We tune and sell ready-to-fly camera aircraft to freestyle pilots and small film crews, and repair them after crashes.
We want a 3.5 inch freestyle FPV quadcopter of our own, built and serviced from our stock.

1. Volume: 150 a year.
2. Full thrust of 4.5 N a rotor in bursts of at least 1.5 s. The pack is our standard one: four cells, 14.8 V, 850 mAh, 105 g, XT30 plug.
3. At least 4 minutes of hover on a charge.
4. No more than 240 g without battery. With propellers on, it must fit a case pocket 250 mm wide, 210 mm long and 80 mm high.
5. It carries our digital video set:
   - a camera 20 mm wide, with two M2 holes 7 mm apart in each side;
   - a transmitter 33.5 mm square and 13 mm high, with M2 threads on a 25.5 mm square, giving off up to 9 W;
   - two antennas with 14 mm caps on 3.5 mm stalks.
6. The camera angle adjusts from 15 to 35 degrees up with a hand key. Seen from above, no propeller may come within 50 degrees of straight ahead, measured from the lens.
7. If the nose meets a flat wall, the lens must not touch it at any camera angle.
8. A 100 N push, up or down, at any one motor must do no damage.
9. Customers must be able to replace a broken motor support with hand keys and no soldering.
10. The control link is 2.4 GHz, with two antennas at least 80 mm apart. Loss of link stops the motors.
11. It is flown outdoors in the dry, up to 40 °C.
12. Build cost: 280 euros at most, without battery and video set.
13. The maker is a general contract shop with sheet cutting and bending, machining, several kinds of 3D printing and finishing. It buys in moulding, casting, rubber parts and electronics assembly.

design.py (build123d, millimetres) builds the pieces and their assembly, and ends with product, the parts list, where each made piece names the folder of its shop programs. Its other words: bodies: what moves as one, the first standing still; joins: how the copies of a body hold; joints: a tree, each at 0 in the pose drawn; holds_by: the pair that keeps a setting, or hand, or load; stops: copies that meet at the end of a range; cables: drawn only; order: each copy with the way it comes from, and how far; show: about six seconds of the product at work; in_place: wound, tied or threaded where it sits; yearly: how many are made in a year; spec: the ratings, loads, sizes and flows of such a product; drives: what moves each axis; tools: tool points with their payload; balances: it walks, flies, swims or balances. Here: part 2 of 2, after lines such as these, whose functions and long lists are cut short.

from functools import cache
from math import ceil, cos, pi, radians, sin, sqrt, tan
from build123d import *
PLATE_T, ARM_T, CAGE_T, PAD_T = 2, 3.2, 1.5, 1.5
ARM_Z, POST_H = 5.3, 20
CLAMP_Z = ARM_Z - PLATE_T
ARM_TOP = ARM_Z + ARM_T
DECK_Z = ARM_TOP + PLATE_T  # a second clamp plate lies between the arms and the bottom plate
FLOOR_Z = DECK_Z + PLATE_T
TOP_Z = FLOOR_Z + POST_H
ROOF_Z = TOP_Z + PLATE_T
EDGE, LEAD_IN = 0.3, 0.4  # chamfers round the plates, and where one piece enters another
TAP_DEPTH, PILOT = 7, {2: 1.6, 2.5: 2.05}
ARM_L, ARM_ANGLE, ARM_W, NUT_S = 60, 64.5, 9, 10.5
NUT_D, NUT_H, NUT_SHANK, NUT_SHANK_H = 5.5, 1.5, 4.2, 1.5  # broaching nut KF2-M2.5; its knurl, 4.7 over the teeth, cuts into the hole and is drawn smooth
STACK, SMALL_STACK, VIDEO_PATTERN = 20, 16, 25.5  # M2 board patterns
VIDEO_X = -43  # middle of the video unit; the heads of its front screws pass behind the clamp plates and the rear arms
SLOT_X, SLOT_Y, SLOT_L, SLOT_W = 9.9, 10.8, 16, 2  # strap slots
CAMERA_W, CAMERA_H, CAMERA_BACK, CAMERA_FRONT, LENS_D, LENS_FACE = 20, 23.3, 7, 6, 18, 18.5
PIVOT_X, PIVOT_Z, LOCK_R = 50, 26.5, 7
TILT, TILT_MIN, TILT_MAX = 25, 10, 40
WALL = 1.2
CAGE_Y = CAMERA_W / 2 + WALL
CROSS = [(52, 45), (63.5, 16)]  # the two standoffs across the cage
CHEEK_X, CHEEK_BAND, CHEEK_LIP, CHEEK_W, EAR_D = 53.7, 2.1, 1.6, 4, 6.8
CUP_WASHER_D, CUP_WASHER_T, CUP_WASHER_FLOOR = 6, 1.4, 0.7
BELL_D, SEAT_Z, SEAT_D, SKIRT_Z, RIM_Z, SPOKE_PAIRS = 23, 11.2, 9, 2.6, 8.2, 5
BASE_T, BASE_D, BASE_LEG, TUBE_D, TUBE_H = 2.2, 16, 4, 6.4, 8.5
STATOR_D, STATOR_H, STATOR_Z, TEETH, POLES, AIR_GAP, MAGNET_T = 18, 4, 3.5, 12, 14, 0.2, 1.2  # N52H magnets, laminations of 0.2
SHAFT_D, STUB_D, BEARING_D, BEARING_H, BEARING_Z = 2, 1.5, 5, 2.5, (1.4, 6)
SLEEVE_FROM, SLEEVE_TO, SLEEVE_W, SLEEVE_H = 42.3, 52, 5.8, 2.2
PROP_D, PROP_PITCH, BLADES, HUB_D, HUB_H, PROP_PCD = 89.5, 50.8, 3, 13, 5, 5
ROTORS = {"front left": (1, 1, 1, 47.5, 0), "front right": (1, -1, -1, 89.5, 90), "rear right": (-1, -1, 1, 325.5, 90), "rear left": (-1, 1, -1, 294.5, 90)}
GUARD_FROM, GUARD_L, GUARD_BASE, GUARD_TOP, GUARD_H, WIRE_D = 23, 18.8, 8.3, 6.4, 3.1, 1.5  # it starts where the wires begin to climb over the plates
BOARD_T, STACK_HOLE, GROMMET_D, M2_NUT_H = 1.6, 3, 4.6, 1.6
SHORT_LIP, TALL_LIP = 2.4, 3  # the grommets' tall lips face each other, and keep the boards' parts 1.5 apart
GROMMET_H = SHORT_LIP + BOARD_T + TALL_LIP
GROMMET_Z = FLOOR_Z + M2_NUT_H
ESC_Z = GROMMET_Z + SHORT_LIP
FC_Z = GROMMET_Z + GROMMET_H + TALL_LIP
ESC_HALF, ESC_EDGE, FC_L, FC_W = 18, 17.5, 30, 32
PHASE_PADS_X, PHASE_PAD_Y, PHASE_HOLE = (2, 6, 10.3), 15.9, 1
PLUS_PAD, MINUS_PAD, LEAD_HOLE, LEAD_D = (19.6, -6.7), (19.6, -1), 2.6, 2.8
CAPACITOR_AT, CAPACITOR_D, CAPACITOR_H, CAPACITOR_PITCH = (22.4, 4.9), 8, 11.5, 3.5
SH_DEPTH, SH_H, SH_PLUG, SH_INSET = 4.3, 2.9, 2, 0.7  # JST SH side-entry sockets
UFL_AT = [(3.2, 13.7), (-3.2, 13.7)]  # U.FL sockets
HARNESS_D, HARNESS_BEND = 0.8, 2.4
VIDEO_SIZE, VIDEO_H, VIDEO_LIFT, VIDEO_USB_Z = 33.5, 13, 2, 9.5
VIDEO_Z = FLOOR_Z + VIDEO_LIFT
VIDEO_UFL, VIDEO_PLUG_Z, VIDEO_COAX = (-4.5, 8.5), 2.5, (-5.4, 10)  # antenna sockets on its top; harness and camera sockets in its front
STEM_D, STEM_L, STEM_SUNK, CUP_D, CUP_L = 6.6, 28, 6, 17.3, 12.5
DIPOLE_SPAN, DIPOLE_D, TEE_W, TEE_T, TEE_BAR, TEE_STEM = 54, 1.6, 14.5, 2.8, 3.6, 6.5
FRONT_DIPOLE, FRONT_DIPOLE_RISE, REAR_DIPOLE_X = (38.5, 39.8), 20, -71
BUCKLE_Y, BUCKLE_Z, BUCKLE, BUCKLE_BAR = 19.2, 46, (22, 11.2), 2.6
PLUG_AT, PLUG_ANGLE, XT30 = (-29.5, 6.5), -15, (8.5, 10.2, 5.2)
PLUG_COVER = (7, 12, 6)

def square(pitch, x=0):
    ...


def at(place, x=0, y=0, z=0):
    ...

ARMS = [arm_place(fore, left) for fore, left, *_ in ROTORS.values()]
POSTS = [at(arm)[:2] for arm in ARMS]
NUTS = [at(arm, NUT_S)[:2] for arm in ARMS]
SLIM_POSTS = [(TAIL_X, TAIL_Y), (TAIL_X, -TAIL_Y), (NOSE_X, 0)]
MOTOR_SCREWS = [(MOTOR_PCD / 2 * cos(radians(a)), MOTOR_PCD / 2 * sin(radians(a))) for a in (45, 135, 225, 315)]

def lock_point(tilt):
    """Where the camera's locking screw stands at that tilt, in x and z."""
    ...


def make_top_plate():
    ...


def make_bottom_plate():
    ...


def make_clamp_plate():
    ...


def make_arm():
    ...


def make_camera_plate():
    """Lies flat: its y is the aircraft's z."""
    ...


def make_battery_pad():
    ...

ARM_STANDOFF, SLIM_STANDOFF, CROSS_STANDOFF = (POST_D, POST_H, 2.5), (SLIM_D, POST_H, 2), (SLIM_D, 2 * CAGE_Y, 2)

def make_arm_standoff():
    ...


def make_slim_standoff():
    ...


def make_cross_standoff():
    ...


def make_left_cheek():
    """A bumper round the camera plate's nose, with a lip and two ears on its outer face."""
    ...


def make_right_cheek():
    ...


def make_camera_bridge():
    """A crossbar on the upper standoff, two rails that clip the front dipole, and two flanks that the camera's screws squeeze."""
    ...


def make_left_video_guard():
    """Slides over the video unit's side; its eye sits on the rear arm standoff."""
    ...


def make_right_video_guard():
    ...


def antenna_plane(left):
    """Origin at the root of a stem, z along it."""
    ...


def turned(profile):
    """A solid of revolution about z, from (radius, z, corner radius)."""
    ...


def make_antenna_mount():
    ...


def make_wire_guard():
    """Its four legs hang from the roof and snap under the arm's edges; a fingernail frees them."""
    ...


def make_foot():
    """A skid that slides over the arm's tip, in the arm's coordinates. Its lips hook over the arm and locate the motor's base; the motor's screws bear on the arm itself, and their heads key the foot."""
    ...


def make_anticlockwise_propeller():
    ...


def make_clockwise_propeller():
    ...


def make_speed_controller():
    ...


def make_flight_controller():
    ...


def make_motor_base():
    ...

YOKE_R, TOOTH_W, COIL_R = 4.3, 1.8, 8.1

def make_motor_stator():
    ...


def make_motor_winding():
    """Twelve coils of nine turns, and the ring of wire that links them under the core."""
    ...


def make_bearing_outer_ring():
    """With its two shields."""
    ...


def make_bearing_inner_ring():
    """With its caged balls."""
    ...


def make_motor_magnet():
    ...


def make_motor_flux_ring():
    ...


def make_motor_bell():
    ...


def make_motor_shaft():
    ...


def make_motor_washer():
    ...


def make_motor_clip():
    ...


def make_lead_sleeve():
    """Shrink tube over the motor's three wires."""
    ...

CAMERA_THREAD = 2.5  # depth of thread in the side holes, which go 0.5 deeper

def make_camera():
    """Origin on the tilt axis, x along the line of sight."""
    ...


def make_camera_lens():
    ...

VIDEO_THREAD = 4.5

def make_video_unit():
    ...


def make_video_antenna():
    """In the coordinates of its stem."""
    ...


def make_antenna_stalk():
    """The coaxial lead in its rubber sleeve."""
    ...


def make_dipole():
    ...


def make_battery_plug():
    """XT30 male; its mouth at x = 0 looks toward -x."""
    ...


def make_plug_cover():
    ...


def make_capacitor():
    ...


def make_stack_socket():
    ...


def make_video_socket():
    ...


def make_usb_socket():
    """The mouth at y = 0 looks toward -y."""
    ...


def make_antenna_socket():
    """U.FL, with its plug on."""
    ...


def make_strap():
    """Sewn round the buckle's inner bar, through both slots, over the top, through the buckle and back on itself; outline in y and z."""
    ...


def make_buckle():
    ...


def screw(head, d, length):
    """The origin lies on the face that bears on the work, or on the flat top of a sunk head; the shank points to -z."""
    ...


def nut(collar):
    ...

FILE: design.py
def make_press_nut():
    return turned([(1.25, -NUT_SHANK_H, 0), (NUT_SHANK / 2 - EDGE, -NUT_SHANK_H, 0), (NUT_SHANK / 2, EDGE - NUT_SHANK_H, 0),
                   (NUT_SHANK / 2, 0, 0), (NUT_D / 2, 0, 0), (NUT_D / 2, NUT_H, 0.3), (1.25, NUT_H, 0)])


def make_cup_washer():
    r = CUP_WASHER_D / 2
    return turned([(1.1, 0, 0), (r, 0, 0), (r, 0.5, 0), (r - 0.8, CUP_WASHER_T, 0), (1.9, CUP_WASHER_T, 0), (1.9, CUP_WASHER_FLOOR, 0), (1.1, CUP_WASHER_FLOOR, 0)])


def make_grommet():
    """Its short lip, at z = 0, is a cone that leads it through the board's hole."""
    r, waist, neck = GROMMET_D / 2, STACK_HOLE / 2, SHORT_LIP + BOARD_T
    return turned([(1, 0, 0), (waist, 0, 0), (r, SHORT_LIP / 2, 0), (r, SHORT_LIP, 0), (waist, SHORT_LIP, 0), (waist, neck, 0), (r, neck, 0), (r, GROMMET_H, 0.4), (1, GROMMET_H, 0)])


# ---------------------------------------------------------------- places

def up(x, y, z):
    return Location((x, y, z))


def down(x, y, z):
    """For a screw that goes in from below."""
    return Location((x, y, z), (180, 0, 0))


def across(point, side, y):
    """For a screw that goes in from the left (side 1) or the right (-1)."""
    return Location((point[0], side * y, point[1]), (-90 * side, 0, 0))


SIDES = (1, -1)
MOTORS = [arm * Location((ARM_L, 0, ARM_TOP)) for arm in ARMS]
BELLS = [Location(motor.position, (0, 0, rotor[3])) for motor, rotor in zip(MOTORS, ROTORS.values())]
CAMERA = Location((PIVOT_X, 0, PIVOT_Z), (0, -TILT, 0))
DIPOLES = [Location((FRONT_DIPOLE[0], 0, FRONT_DIPOLE[1]), (0, -FRONT_DIPOLE_RISE, 0)), up(REAR_DIPOLE_X, 0, FLOOR_Z + TEE_T / 2)]
PLUG = Location((*PLUG_AT, ROOF_Z + PAD_T + PLUG_COVER[2] / 2), (0, 0, PLUG_ANGLE))
CHEEK_Y = CAGE_Y - WALL + CHEEK_W

if __name__ == "__main__":
    arm, foot, wire_guard, clamp_plate, camera_plate = make_arm(), make_foot(), make_wire_guard(), make_clamp_plate(), make_camera_plate()
    arm_standoff, slim_standoff, cross_standoff = make_arm_standoff(), make_slim_standoff(), make_cross_standoff()
    anticlockwise, clockwise = make_anticlockwise_propeller(), make_clockwise_propeller()
    base, stator, winding, sleeve = make_motor_base(), make_motor_stator(), make_motor_winding(), make_lead_sleeve()
    outer_ring, inner_ring, bell, flux_ring, magnet = make_bearing_outer_ring(), make_bearing_inner_ring(), make_motor_bell(), make_motor_flux_ring(), make_motor_magnet()
    shaft, shaft_washer, clip = make_motor_shaft(), make_motor_washer(), make_motor_clip()
    antenna, stalk, dipole, stack_socket, antenna_socket = make_video_antenna(), make_antenna_stalk(), make_dipole(), make_stack_socket(), make_antenna_socket()
    press_nut, cup_washer, grommet, stack_nut, lock_nut = make_press_nut(), make_cup_washer(), make_grommet(), nut(0), nut(0.6)
    motor_screw, prop_screw, stack_screw = screw("cap", 2, 5), screw("cap", 2, 7), screw("cap", 2, 20)
    root_screw, arm_screw, deck_screw, camera_screw = screw("button", 2.5, 16), screw("button", 2.5, 12), screw("button", 2, 8), screw("button", 2, 5)
    top_screw, slim_top_screw = screw("sunk", 2.5, 6), screw("sunk", 2, 6)
    assembly = Compound(children=[
        up(0, 0, DECK_Z) * make_bottom_plate(),  # Bottom plate-1
        *[place * clamp_plate for place in (up(0, 0, CLAMP_Z), down(0, 0, DECK_Z))],  # Clamp plate
        up(0, 0, TOP_Z) * make_top_plate(),  # Top plate-1
        up(0, 0, ROOF_Z) * make_battery_pad(),  # Battery pad-1
        *[place * up(0, 0, ARM_Z) * arm for place in ARMS],  # Arm
        *[place * foot for place in ARMS],  # Foot
        *[place * up(GUARD_FROM, 0, ARM_TOP) * wire_guard for place in ARMS],  # Wire guard
        *[up(x, y, FLOOR_Z) * arm_standoff for x, y in POSTS],  # Arm standoff
        *[up(x, y, FLOOR_Z) * slim_standoff for x, y in SLIM_POSTS],  # Slim standoff
        *[up(x, y, FLOOR_Z) * press_nut for x, y in NUTS],  # Press nut
        *[down(x, y, CLAMP_Z) * root_screw for x, y in POSTS],  # Root screw
        *[down(x, y, CLAMP_Z) * arm_screw for x, y in NUTS],  # Arm screw
        *[down(x, y, DECK_Z) * deck_screw for x, y in SLIM_POSTS + square(VIDEO_PATTERN, VIDEO_X)],  # Deck screw
        *[up(x, y, ROOF_Z) * top_screw for x, y in POSTS],  # Top screw
        *[up(x, y, ROOF_Z) * slim_top_screw for x, y in SLIM_POSTS],  # Slim top screw
        *[place * base for place in MOTORS],  # Motor base
        *[place * stator for place in MOTORS],  # Motor stator
        *[place * winding for place in MOTORS],  # Motor winding
        *[place * up(0, 0, z) * outer_ring for place in MOTORS for z in BEARING_Z],  # Bearing outer ring
        *[place * up(0, 0, z) * inner_ring for place in BELLS for z in BEARING_Z],  # Bearing inner ring
        *[place * bell for place in BELLS],  # Motor bell
        *[place * flux_ring for place in BELLS],  # Motor flux ring
        *[place * Rot(0, 0, k * 360 / POLES) * magnet for place in BELLS for k in range(POLES)],  # Motor magnet
        *[place * shaft for place in BELLS],  # Motor shaft
        *[place * shaft_washer for place in BELLS],  # Motor washer
        *[place * clip for place in BELLS],  # Motor clip
        *[place * up(SLEEVE_FROM, 0, ARM_TOP) * sleeve for place in ARMS],  # Lead sleeve
        *[place * down(x, y, -ARM_T) * motor_screw for place in MOTORS for x, y in MOTOR_SCREWS],  # Motor screw
        *[place * up(0, 0, SEAT_Z) * anticlockwise for place in BELLS[::2]],  # Anticlockwise propeller
        *[place * up(0, 0, SEAT_Z) * clockwise for place in BELLS[1::2]],  # Clockwise propeller
        *[place * Rot(0, 0, rotor[4]) * up(way * PROP_PCD / 2, 0, SEAT_Z + HUB_H) * prop_screw for place, rotor in zip(BELLS, ROTORS.values()) for way in SIDES],  # Propeller screw
        *[down(x, y, DECK_Z) * stack_screw for x, y in square(STACK)],  # Stack screw
        *[up(x, y, FLOOR_Z) * stack_nut for x, y in square(STACK)],  # Stack nut
        *[way(x, y, z) * grommet for way, z in ((up, GROMMET_Z), (down, GROMMET_Z + 2 * GROMMET_H)) for x, y in square(STACK)],  # Grommet
        *[up(x, y, GROMMET_Z + 2 * GROMMET_H) * lock_nut for x, y in square(STACK)],  # Lock nut
        up(0, 0, ESC_Z) * make_speed_controller(),  # Speed controller-1
        up(0, 0, FC_Z) * make_flight_controller(),  # Flight controller-1
        up(*CAPACITOR_AT, ESC_Z + BOARD_T) * make_capacitor(),  # Capacitor-1
        *[down(x + SH_INSET, 0, z) * stack_socket for x, z in ((-ESC_HALF, ESC_Z), (-FC_L / 2, FC_Z))],  # Stack socket
        up(SH_INSET - FC_L / 2, 0, FC_Z + BOARD_T) * make_video_socket(),  # Video socket-1
        up(0, -FC_W / 2, FC_Z + BOARD_T) * make_usb_socket(),  # USB socket-1
        *[up(x, y, FC_Z + BOARD_T) * antenna_socket for x, y in UFL_AT],  # Antenna socket
        *[Location((0, y, 0), (90, 0, 0)) * camera_plate for y in (CAGE_Y + CAGE_T, -CAGE_Y)],  # Camera plate
        *[across(point, -1, -CAGE_Y) * cross_standoff for point in CROSS],  # Cross standoff
        Location() * make_camera_bridge(),  # Camera bridge-1
        Location() * make_left_cheek(),  # Left cheek-1
        Location() * make_right_cheek(),  # Right cheek-1
        *[across(point, side, CHEEK_Y) * cup_washer for side in SIDES for point in CROSS],  # Cup washer
        *[across(point, side, CHEEK_Y + CUP_WASHER_FLOOR) * deck_screw for side in SIDES for point in CROSS],  # Cage screw
        CAMERA * make_camera(),  # Camera-1
        CAMERA * make_camera_lens(),  # Camera lens-1
        *[across(point, side, CAGE_Y + CAGE_T) * camera_screw for side in SIDES for point in ((PIVOT_X, PIVOT_Z), lock_point(TILT))],  # Camera screw
        up(VIDEO_X, 0, VIDEO_Z) * make_video_unit(),  # Video unit-1
        up(0, 0, FLOOR_Z) * make_left_video_guard(),  # Left video guard-1
        up(0, 0, FLOOR_Z) * make_right_video_guard(),  # Right video guard-1
        Location() * make_antenna_mount(),  # Antenna mount-1
        *[antenna_plane(side).location * antenna for side in SIDES],  # Video antenna
        *[antenna_plane(side).location * stalk for side in SIDES],  # Antenna stalk
        *[place * dipole for place in DIPOLES],  # Dipole
        up(-SLOT_X, 0, 0) * make_strap(),  # Strap-1
        up(-SLOT_X, BUCKLE_Y, BUCKLE_Z) * make_buckle(),  # Buckle-1
        PLUG * make_battery_plug(),  # Battery plug-1
        PLUG * make_plug_cover(),  # Plug cover-1
    ])


def copies(name, *numbers):
    return [f"{name}-{n}" for n in numbers]


def every(name, count):
    return copies(name, *range(1, count + 1))


def share(name, k, each=1):
    """The copies of a piece that belong to arm k."""
    return copies(name, *range(k * each + 1, (k + 1) * each + 1))


def propeller_of(k):
    return f"{('Anticlockwise', 'Clockwise')[k % 2]} propeller-{k // 2 + 1}"


def fixed_motor_parts(k):
    return [c for name, each in (("Motor base", 1), ("Motor stator", 1), ("Motor winding", 1), ("Bearing outer ring", 2)) for c in share(name, k, each)]


def turning_motor_parts(k):
    parts = (("Motor bell", 1), ("Motor flux ring", 1), ("Motor magnet", POLES), ("Motor shaft", 1), ("Bearing inner ring", 2), ("Motor washer", 1), ("Motor clip", 1))
    return [c for name, each in parts for c in share(name, k, each)]


def made(folder, material, finish, **more):
    return {"folder": folder, "material": material, "finish": finish, **more}


def bought(name, material, finish, grams, **more):
    return {"bought": name, "material": material, "finish": finish, "grams": grams, **more}


def thread(d, start, end, male=False):
    return {"male": male, "d": d, "pitch": {2: 0.4, 2.5: 0.45}[d], "from": list(start), "to": list(end)}


def standoff_threads(d, length, size):
    return [thread(size, (0, 0, 0), (0, 0, TAP_DEPTH)), thread(size, (0, 0, length), (0, 0, length - TAP_DEPTH))]


def put(names, way, travel):
    return {"put": names, "from": list(way), "travel": travel}


def cable(d, finish, *stations):
    """Stations are (point, direction) on the frame, or (point, direction, body)."""
    return {"d": d, "finish": finish, "through": [[(*body, "frame")[0], list(point), list(Vector(way).normalized())] for point, way, *body in stations]}


def heading(place, x=0, y=0, z=0):
    return tuple(Vector(at(place, x, y, z)) - place.position)


def motor_wire(k, phase):
    """From the coils through sleeve and guard to its pad; phase 0 lies nearest to the middle."""
    fore, left = list(ROTORS.values())[k][:2]
    arm, v, z = ARMS[k], fore * left * (1 - phase) * WIRE_D, ARM_TOP + SLEEVE_H / 2
    inward, pad = heading(arm, -1), (fore * PHASE_PADS_X[phase], left * PHASE_PAD_Y, ESC_Z + BOARD_T + WIRE_D / 2)
    return cable(WIRE_D, "black silicone", (at(arm, ARM_L - YOKE_R - 1.2, v, z + 0.35), inward), (at(arm, SLEEVE_TO - 1, v, z), inward), (at(arm, GUARD_FROM + 1, v, z), inward),
                 ((fore * (21.7 + 1.1 * phase), left * (25.1 - 0.9 * phase), 17.2 + 0.7 * phase), (-fore, -0.1 * left, 0.6)), (pad, (-fore, -0.5 * left, 0)))


def battery_lead(pad, finish, pin, leaving, *way):
    """From its pad out to the right, up round the top plate's edge, and back under the strap into the plug."""
    return cable(LEAD_D, finish, ((*pad, ESC_Z + BOARD_T + LEAD_D / 2), leaving), *way, (at(PLUG, XT30[0] + 0.1, pin), heading(PLUG, -1)))


def harness_wire(finish, x, y, z, *legs):
    """It leaves a plug toward -x; each leg is a straight run and then a bend, positive if it turns up from there."""
    angle, stations = 0, [((x, y, z), BEHIND)]
    for run, bend in legs:
        count = ceil(abs(bend) / 60)
        for turn in [0] * bool(run) + [radians(bend) / count for _ in range(count)]:
            step = 2 * HARNESS_BEND * sin(abs(turn) / 2) if turn else run
            x, z, angle = x - step * cos(angle + turn / 2), z + step * sin(angle + turn / 2), angle + turn
            stations.append(((x, y, z), (-cos(angle), 0, sin(angle))))
    return cable(HARNESS_D, finish, *stations)


def stack_wire(y, finish):
    """A loop from the lower board's plug to the upper one's, which lets the boards move on their grommets."""
    return harness_wire(finish, SH_INSET - ESC_HALF - SH_PLUG, y, ESC_Z - SH_H / 2, (0, 90), (FC_Z - ESC_Z - 2 * HARNESS_BEND, 90), (ESC_HALF - FC_L / 2, 0))


def video_wire(y, finish, rise=75):
    """An arch and a drop, 9 longer than the straight way: the flight controller floats, and the video unit is plugged while it is held above its posts."""
    x, z = SH_INSET - FC_L / 2 - SH_PLUG, FC_TOP + SH_H / 2
    drop = z - 2 * HARNESS_BEND * cos(radians(rise)) - VIDEO_Z - VIDEO_PLUG_Z
    run = x - 2 * HARNESS_BEND * (1 + sin(radians(rise))) - VIDEO_FRONT
    return harness_wire(finish, x, y, z, (0, rise), (0, -90 - rise), (drop, 90), (run, 0))


def antenna_lead(side):
    """Down out of its stem, round in the mount's room, up behind the video unit and over to its socket, where a finger presses it on from above."""
    stem, behind, top = antenna_plane(side).location, VIDEO_X - VIDEO_SIZE / 2 - 1.4, VIDEO_Z + VIDEO_H
    return cable(1.1, "black plastic", *[(at(stem, z=-z), heading(stem, z=-1)) for z in (STEM_SUNK, STEM_SUNK + 4)], ((behind - 4, side * 2.5, 17.6), (1, -0.2 * side, 0)),
                 ((behind, side * 2, 21.6), ABOVE), ((behind, side * 2, top - 0.5), ABOVE), ((behind + 4, side * 3.2, top + 3.4), (1, 0.5 * side, 0)),
                 ((VIDEO_X + VIDEO_UFL[0] - 1.1, side * (VIDEO_UFL[1] - 0.5), top + 0.8), (1, 0.5 * side, -0.1)))


CARBON, PRINTED, ALLOY = ("phenolic laminate", "#3c434a plastic"), ("PA12", "#f050c8 plastic"), ("aluminium 7075-T6", "black anodised")
MOTOR = "brushless outrunner motor 1804, 3450 KV, shaft 1.5, 16.8 V 18 A"
PROPELLER = "three-blade T-mount propeller 3.5 x 2.0, bore 1.5, balanced, "
ANTENNA = "5.8 GHz video antenna with coaxial lead"
CAMERA_UNIT, STRAP, PLUG_UNIT = "digital FPV camera, 4K, 20 mm wide", "hook-and-loop battery strap 15 x 180 with buckle", "XT30 battery plug, male, 30 A, with cover"
ABOVE, BELOW, LEFT, RIGHT, BEHIND = (0, 0, 1), (0, 0, -1), (0, 1, 0), (0, -1, 0), (-1, 0, 0)
VIDEO_FRONT, FC_TOP = VIDEO_X + VIDEO_SIZE / 2, FC_Z + BOARD_T

product = {
    "name": "3.5 inch freestyle FPV quadcopter",
    "yearly": 150,
    "balances": True,
    "pieces": {
        "Bottom plate": made("bottom_plate", *CARBON),
        "Clamp plate": made("clamp_plate", *ALLOY),
        "Top plate": made("top_plate", CARBON[0], "#66788a plastic"),
        "Arm": made("arm", *ALLOY),
        "Camera plate": made("camera_plate", *CARBON),
        "Battery pad": made("battery_pad", "rubber", "black rubber"),
        "Arm standoff": made("arm_standoff", *ALLOY, threads=standoff_threads(*ARM_STANDOFF)),
        "Slim standoff": made("slim_standoff", *ALLOY, threads=standoff_threads(*SLIM_STANDOFF)),
        "Cross standoff": made("cross_standoff", *ALLOY, threads=standoff_threads(*CROSS_STANDOFF)),
        "Foot": made("foot", *PRINTED),
        "Wire guard": made("wire_guard", *PRINTED),
        "Camera bridge": made("camera_bridge", *PRINTED),
        "Left cheek": made("left_cheek", *PRINTED),
        "Right cheek": made("right_cheek", *PRINTED),
        "Left video guard": made("left_video_guard", *PRINTED),
        "Right video guard": made("right_video_guard", *PRINTED),
        "Antenna mount": made("antenna_mount", *PRINTED),
        "Speed controller": made("speed_controller", "FR4", "white plastic"),
        "Flight controller": made("flight_controller", "FR4", "white plastic"),
        "Anticlockwise propeller": bought(PROPELLER + "anticlockwise", "PC", "#58bfe0 clear plastic", 1.6),
        "Clockwise propeller": bought(PROPELLER + "clockwise", "PC", "#58bfe0 clear plastic", 1.6),
        "Motor base": bought(MOTOR, "aluminium 7075", "black anodised", 0.8, threads=[thread(2, (x, y, 0), (x, y, BASE_T)) for x, y in MOTOR_SCREWS]),
        "Motor stator": bought(MOTOR, "electrical steel", "dark green paint", 3.3),
        "Motor winding": bought(MOTOR, "copper", "copper", 2.5),
        "Bearing outer ring": bought(MOTOR, "bearing steel", "steel", 0.12),
        "Bearing inner ring": bought(MOTOR, "bearing steel", "steel", 0.08),
        "Motor bell": bought(MOTOR, "aluminium 7075", "#14a9cf anodised", 1, threads=[thread(2, (x, y, SEAT_Z), (x, y, TUBE_H + 0.3)) for x, y in
                                                                                 ((PROP_PCD / 2, 0), (-PROP_PCD / 2, 0), (0, PROP_PCD / 2), (0, -PROP_PCD / 2))]),
        "Motor flux ring": bought(MOTOR, "mild steel", "blackened steel", 2.6),
        "Motor magnet": bought(MOTOR, "neodymium", "nickel", 0.15),
        "Motor shaft": bought(MOTOR, "hardened steel", "steel", 0.3),
        "Motor washer": bought(MOTOR, "brass", "brass", 0.02),
        "Motor clip": bought(MOTOR, "spring steel", "blackened steel", 0.03),
        "Lead sleeve": bought("heat-shrink sleeve 5 x 10", "polyolefin", "black rubber", 0.05),
        "Camera": bought(CAMERA_UNIT, "aluminium", "#26282c paint", 14.5, threads=[thread(2, (0, side * CAMERA_W / 2, z), (0, side * (CAMERA_W / 2 - CAMERA_THREAD), z)) for side in SIDES for z in (0, LOCK_R)]),
        "Camera lens": bought(CAMERA_UNIT, "glass", "#4a4038 clear glass", 0.7),
        "Video unit": bought("digital video transmitter, 7.4 to 26.4 V, 9 W, 25.5 mm pattern", "aluminium", "#2b2e33 paint", 16,
                             threads=[thread(2, (x, y, 0), (x, y, VIDEO_THREAD)) for x, y in square(VIDEO_PATTERN)]),
        "Video antenna": bought(ANTENNA, "ABS", "black plastic", 1.5),
        "Antenna stalk": bought(ANTENNA, "rubber", "black rubber", 0.6),
        "Dipole": bought("2.4 GHz T dipole antenna with U.FL lead", "PVC", "#24272b plastic", 0.6),
        "Capacitor": bought("electrolytic capacitor 330 uF 35 V, low ESR, 8 x 11.5", "aluminium", "black plastic", 1),
        "Stack socket": bought("JST SH socket with plug, 8 ways", "PA9T", "white plastic", 0.2),
        "Video socket": bought("JST SH socket with plug, 6 ways", "PA9T", "white plastic", 0.15),
        "USB socket": bought("USB-C receptacle, 16 pins", "stainless steel", "steel", 0.5),
        "Antenna socket": bought("U.FL socket with plug", "brass", "gold", 0.05),
        "Battery plug": bought(PLUG_UNIT, "PA6", "black plastic", 1),
        "Plug cover": bought(PLUG_UNIT, "PA6", "light grey plastic", 0.3),
        "Strap": bought(STRAP, "fabric", "#25292d fabric", 3),
        "Buckle": bought(STRAP, "acetal (POM)", "black plastic", 0.45),
        "Grommet": bought("soft-mount grommet M2 x 7 for a 3 mm hole", "silicone", "blue rubber", 0.08),
        "Cup washer": bought("cup washer M2, anodised", "aluminium", "#1c6fa8 anodised", 0.06),
        "Press nut": bought("knurled press nut M2.5 for laminate, hole 4.2", "steel", "blackened steel", 0.3, threads=[thread(2.5, (0, 0, NUT_H), (0, 0, -NUT_SHANK_H))]),
        "Motor screw": {"bought": "ISO4762 M2x5", "finish": "blackened steel"},  # its tip stays 0.4 inside the motor's base, 0.7 short of the windings
        "Propeller screw": bought("propeller screw, socket cap M2 x 7 with nylon patch", "steel", "blackened steel", 0.3, threads=[thread(2, (0, 0, 0), (0, 0, -7), True)]),
        "Stack screw": bought("stack screw, socket cap M2 x 20, threaded to the head", "steel", "blackened steel", 0.55, threads=[thread(2, (0, 0, 0), (0, 0, -20), True)]),
        "Root screw": {"bought": "ISO7380 M2.5x16", "finish": "blackened steel"},
        "Arm screw": {"bought": "ISO7380 M2.5x12", "finish": "blackened steel"},
        "Deck screw": bought("button head socket screw M2 x 8", "steel", "blackened steel", 0.25, threads=[thread(2, (0, 0, 0), (0, 0, -8), True)]),
        "Cage screw": bought("button head socket screw M2 x 8, bright", "stainless steel", "steel", 0.25, threads=[thread(2, (0, 0, 0), (0, 0, -8), True)]),
        "Camera screw": bought("button head socket screw M2 x 5 with thread lock", "steel", "blackened steel", 0.18, threads=[thread(2, (0, 0, 0), (0, 0, -5), True)]),
        "Top screw": bought("countersunk socket screw DIN 7991 M2.5 x 6", "stainless steel", "steel", 0.27, threads=[thread(2.5, (0, 0, -1.25), (0, 0, -6), True)]),
        "Slim top screw": bought("countersunk socket screw DIN 7991 M2 x 6", "stainless steel", "steel", 0.16, threads=[thread(2, (0, 0, -1), (0, 0, -6), True)]),
        "Stack nut": {"bought": "ISO4032 M2"},
        "Lock nut": {"bought": "ISO10511 M2"},
    },
    "bodies": {
        "frame": ["Bottom plate-1"],
        **{f"{name} rotor": turning_motor_parts(k) + [propeller_of(k)] + share("Propeller screw", k, 2) for k, name in enumerate(ROTORS)},
        "camera": ["Camera-1", "Camera lens-1", *every("Camera screw", 4)],
    },
    "joins": [
        ["Battery pad-1", "Top plate-1", "glue"],
        *[[nut_, "Bottom plate-1", "press"] for nut_ in every("Press nut", 4)],
        *[[guard_, arm_, "snap"] for guard_, arm_ in zip(every("Wire guard", 4), every("Arm", 4))],
        *[[stalk_, "Antenna mount-1", "press"] for stalk_ in every("Antenna stalk", 2)],
        *[[plate, deck, "press"] for plate in every("Camera plate", 2) for deck in ("Bottom plate-1", "Top plate-1")],
        ["Dipole-1", "Camera bridge-1", "snap"],
        *[[part, "Speed controller-1", "solder"] for part in ("Capacitor-1", "Stack socket-1")],
        *[[part, "Flight controller-1", "solder"] for part in ("Stack socket-2", "Video socket-1", "USB socket-1", *every("Antenna socket", 2))],
        ["Strap-1", "Top plate-1", "tie"],  # threaded through two slots and closed on itself by hook and loop
        ["Plug cover-1", "Battery pad-1", "rests"],  # it hangs on its leads, and lies here only while no battery is fitted
    ],
    "joints": [
        *[{"name": name, "type": "hinge", "on": "frame", "moves": f"{name} rotor", "at": list(motor.position), "axis": [0, 0, rotor[2]]} for (name, rotor), motor in zip(ROTORS.items(), MOTORS)],
        {"name": "camera tilt", "type": "hinge", "on": "frame", "moves": "camera", "at": [PIVOT_X, 0, PIVOT_Z], "axis": [0, -1, 0], "range": [TILT_MIN - TILT, TILT_MAX - TILT],
         "holds_by": ["Camera screw-2", "Camera plate-1"]},
    ],
    "stops": [{"joint": "camera tilt", "at": tilt - TILT, "between": ["Camera screw-2", "Camera plate-1"]} for tilt in (TILT_MIN, TILT_MAX)],
    # 3450 rpm/V gives 2.8 mN m an ampere: 8 A steady, 18 A peak, 38,000 rpm under the propeller
    "drives": [{"joint": name, "by": [f"Motor stator-{k + 1}", f"Motor bell-{k + 1}"], "rated": 0.022, "peak": 0.05, "speed": 38000 * 6} for k, name in enumerate(ROTORS)],
    "tools": [{"on": "Battery pad-1", "at": [-SLOT_X, 0, ROOF_Z + PAD_T], "payload_kg": 0.105}],  # a four-cell 850 mAh battery
    # Supply rails
    #   battery, 14.8 V (16.8 full), 9.7 A in a hover, 4 x 18 A in bursts: XT30 plug, red and black leads, speed controller, capacitor, surge clamp, shunts
    #     The flight controller reads the shunts, and after a burst of 2 s holds the sum to the plug's 30 A; such a burst warms the contacts by about 30 K
    #   10 V, 0.02 A and 3.3 V, 0.02 A from two regulators on the speed controller: its gate drivers and its processors
    #   battery, 0.8 A: eight-wire harness to the flight controller, with four throttle lines and the current signal
    #   9 V, 1 A: converter on the flight controller, six-wire harness to the video unit, which feeds the camera through its coaxial bundle
    #   5 V and 3.3 V, 0.2 A: converter or USB, each through a diode of its own, and a regulator, for processor, inertial sensor, log memory and receiver
    # Each motor: three wires to its own six-MOSFET bridge, which senses the rotor by the idle phase and brakes it electrically
    # Each dipole: a coaxial lead to its own radio. The transmitter disarms the motors; pulling the plug isolates the battery. Like its kind, it has no fuse
    # The battery leads stand through their holes and are soldered from below, before the capacitor; the black one arches over the red one's joint, and the strap holds both
    "cables": [
        *[motor_wire(k, phase) for k in range(4) for phase in range(3)],
        battery_lead(PLUS_PAD, "#e8502c rubber", -2.5, (-0.3, -1, 0), ((18, -13, 20.4), (-0.15, -1, 0.35)), ((15.7, -20.3, 28.5), (-0.4, -0.2, 1)), ((8.6, -15.2, 38.7), (-0.7, 1, 0.5)),
                     ((-4, -1.9, 37.7), (-1, 0.6, 0))),
        battery_lead(MINUS_PAD, "black rubber", 2.5, (0, -0.6, 1), ((19.1, -6.7, 24), (-0.15, -1, 0.3)), ((18, -13, 26.8), (-0.2, -1, 0.8)), ((15.7, -16.3, 33.3), (-0.4, 0, 1)),
                     ((11, -13, 39.6), (-0.9, 1, 0.6)), ((-4.2, 1.6, 38.8), (-1, 0.5, -0.15))),
        *[stack_wire(k - 3.5, f"{colour} plastic") for k, colour in enumerate(["red", "black", "green", "black"] + 4 * ["white"])],
        *[video_wire(2.5 - k, f"{colour} plastic") for k, colour in enumerate(["red", "black", "white", "grey", "brown", "yellow"])],
        cable(2, "black rubber", (at(CAMERA, -CAMERA_BACK, -3), heading(CAMERA, -1), "camera"), ((30, -5, 23.5), (-1, -0.1, 0.6)), ((20, -6, 29.3), (-1, 0, 0.3)), ((4, -6.4, 29.7), BEHIND),
              ((-14, -5.8, 29.4), (-1, 0, -0.3)), ((VIDEO_FRONT, VIDEO_COAX[0], VIDEO_Z + VIDEO_COAX[1]), BEHIND)),
        *[antenna_lead(side) for side in SIDES],
        cable(1.1, "black plastic", (at(DIPOLES[0], TEE_STEM), heading(DIPOLES[0], 1)), ((47.2, 1.3, 42.9), (0.8, 1, 0.2)), ((47.8, 6, 42.6), (-0.4, 1, -0.3)), ((44.6, 8.6, 38.9), (-1, 0, -0.8)),
              ((38.6, 9.5, 33.9), (-0.9, 0.2, -1)), ((34.5, 9.9, 28.5), (-0.8, 0.2, -1)), ((31.5, 12.3, 25.3), (-0.4, 1, -0.6)),
              ((26, 19.5, 25), (-1, 0.7, 0.2)), ((14, 17, 26.6), (-1, -0.3, 0.1)), ((UFL_AT[0][0] + 1, UFL_AT[0][1] + 0.6, FC_TOP + 1.8), (-1, -0.7, 0))),
        cable(1.1, "black plastic", (at(DIPOLES[1], TEE_STEM), (1, 0, 0)), ((-58, 0, FLOOR_Z + 1), (1, 0, 0)), ((-28.3, 5.5, FLOOR_Z + 0.6), (1, 0, 0)), ((-23.2, 5.9, 16.2), (0.5, 0.1, 1)),
              ((-19.5, 6.5, 24), (1, 0, 0.9)), ((-11, 6.3, FC_TOP + 2), (1, 0.1, 0)), ((UFL_AT[1][0] - 0.6, UFL_AT[1][1] - 1, FC_TOP + 1.8), (0.5, 1, 0))),
    ],
    # Every screw that goes into metal takes thread lock; the propeller screws have a nylon patch instead, which spares the polycarbonate
    # The frame is built upside down on a jig, whose pins in the standoff holes and the arms' shaft holes locate the three plates and the arms until the arm screws are tight
    "order": [
        {"put": ["Bottom plate-1"]},
        put(every("Press nut", 4), ABOVE, 10),
        put(every("Stack screw", 4), BELOW, 25),
        put(every("Stack nut", 4), ABOVE, 25),
        put(["Clamp plate-2"], BELOW, 10),  # over the heads of the stack screws
        *[put([arm_], BELOW, 10) for arm_ in every("Arm", 4)],
        put(["Clamp plate-1"], BELOW, 10),
        put(every("Arm screw", 4), BELOW, 15),
        *[step for k in range(4) for step in (put(share("Arm standoff", k), ABOVE, 25), put(share("Root screw", k), BELOW, 20))],
        *[step for k in range(3) for step in (put(share("Slim standoff", k), ABOVE, 25), put(share("Deck screw", k), BELOW, 15))],
        *[put(share("Foot", k), heading(ARMS[k], 1), 30) for k in range(4)],
        put(every("Lead sleeve", 4), ABOVE, 10),  # shrunk on the motor's wires, and comes with them
        *[step for k in range(4) for step in (put(fixed_motor_parts(k) + turning_motor_parts(k), ABOVE, 20), put(share("Motor screw", k, 4), BELOW, 15))],
        {"group": "lower board", "steps": [{"put": ["Speed controller-1"]}, put(["Stack socket-1"], BELOW, 10), put(["Capacitor-1"], ABOVE, 15), put(copies("Grommet", 1, 2, 3, 4), ABOVE, 10)]},
        put(["@lower board"], ABOVE, 25),
        put(every("Wire guard", 4), ABOVE, 10),

        {"group": "upper board", "steps": [{"put": ["Flight controller-1"]}, put(["Stack socket-2"], BELOW, 10), put(["Video socket-1", "USB socket-1", *every("Antenna socket", 2)], ABOVE, 10),
                                           put(copies("Grommet", 5, 6, 7, 8), BELOW, 10)]},
        put(["@upper board"], ABOVE, 20),
        put(every("Lock nut", 4), ABOVE, 10),
        {"group": "cage", "steps": [
            {"put": ["Camera bridge-1"]}, put(["Cross standoff-1"], LEFT, 30), put(["Camera-1", "Camera lens-1"], BELOW, 30), put(["Dipole-1"], BEHIND, 15),
            put(["Camera plate-1"], LEFT, 25), put(["Cross standoff-2"], RIGHT, 30), put(["Camera plate-2"], RIGHT, 25),
            put(copies("Camera screw", 1, 2), LEFT, 10), put(copies("Camera screw", 3, 4), RIGHT, 10), put(["Left cheek-1"], LEFT, 10), put(["Right cheek-1"], RIGHT, 10),
            put(copies("Cup washer", 1, 2), LEFT, 10), put(copies("Cup washer", 3, 4), RIGHT, 10), put(copies("Cage screw", 1, 2), LEFT, 15), put(copies("Cage screw", 3, 4), RIGHT, 15)]},
        put(["@cage"], ABOVE, 30),
        {"group": "tail", "steps": [{"put": ["Antenna mount-1"]}, put(["Dipole-2"], BELOW, 10),  # the three leads are drawn out through the open bottom and front of the mount's room
                                    *[put([f"Video antenna-{k}", f"Antenna stalk-{k}"], antenna_plane(side).z_dir, 50) for k, side in enumerate(SIDES, 1)]]},
        put(["@tail"], ABOVE, 25),
        {"group": "video", "steps": [{"put": ["Video unit-1"]}, put(["Left video guard-1"], LEFT, 20), put(["Right video guard-1"], RIGHT, 20)]},
        put(["@video"], ABOVE, 25),  # harness and camera lead are plugged in before it is lowered, the antennas' leads after
        put(copies("Deck screw", 4, 5, 6, 7), BELOW, 15),
        {"put": ["Top plate-1"], "path": [[0, 0, 2.6], [-1.5, 0, 0], [0, 0, 40]]},
        put(every("Top screw", 4) + every("Slim top screw", 3), ABOVE, 10),
        put(["Battery pad-1"], ABOVE, 10),
        put(["Battery plug-1", "Plug cover-1"], ABOVE, 15),
        put(["Buckle-1"], ABOVE, 15),  # sewn to the strap, and comes with it
        {"put": ["Strap-1"], "in_place": "threaded"},
        put([propeller_of(k) for k in range(4)], ABOVE, 15),
        put(every("Propeller screw", 8), ABOVE, 12),
    ],
    "show": [
        {"move": {"camera tilt": TILT_MIN - TILT}, "seconds": 0.7},
        {"move": {"camera tilt": TILT_MAX - TILT}, "seconds": 1},
        {"move": {name: 360 for name in ROTORS}, "seconds": 1.3},
        {"move": {name: 2520 for name in ROTORS}, "seconds": 3, "steady": True},
    ],
    "spec": {"grams": 232, "volts": 14.8,
             "loads": [{"on": propeller_of(k), "newtons": 4.5, "way": [0, 0, 1], "at": at(MOTORS[k], z=SEAT_Z + HUB_H)} for k in range(4)]},  # full thrust
}
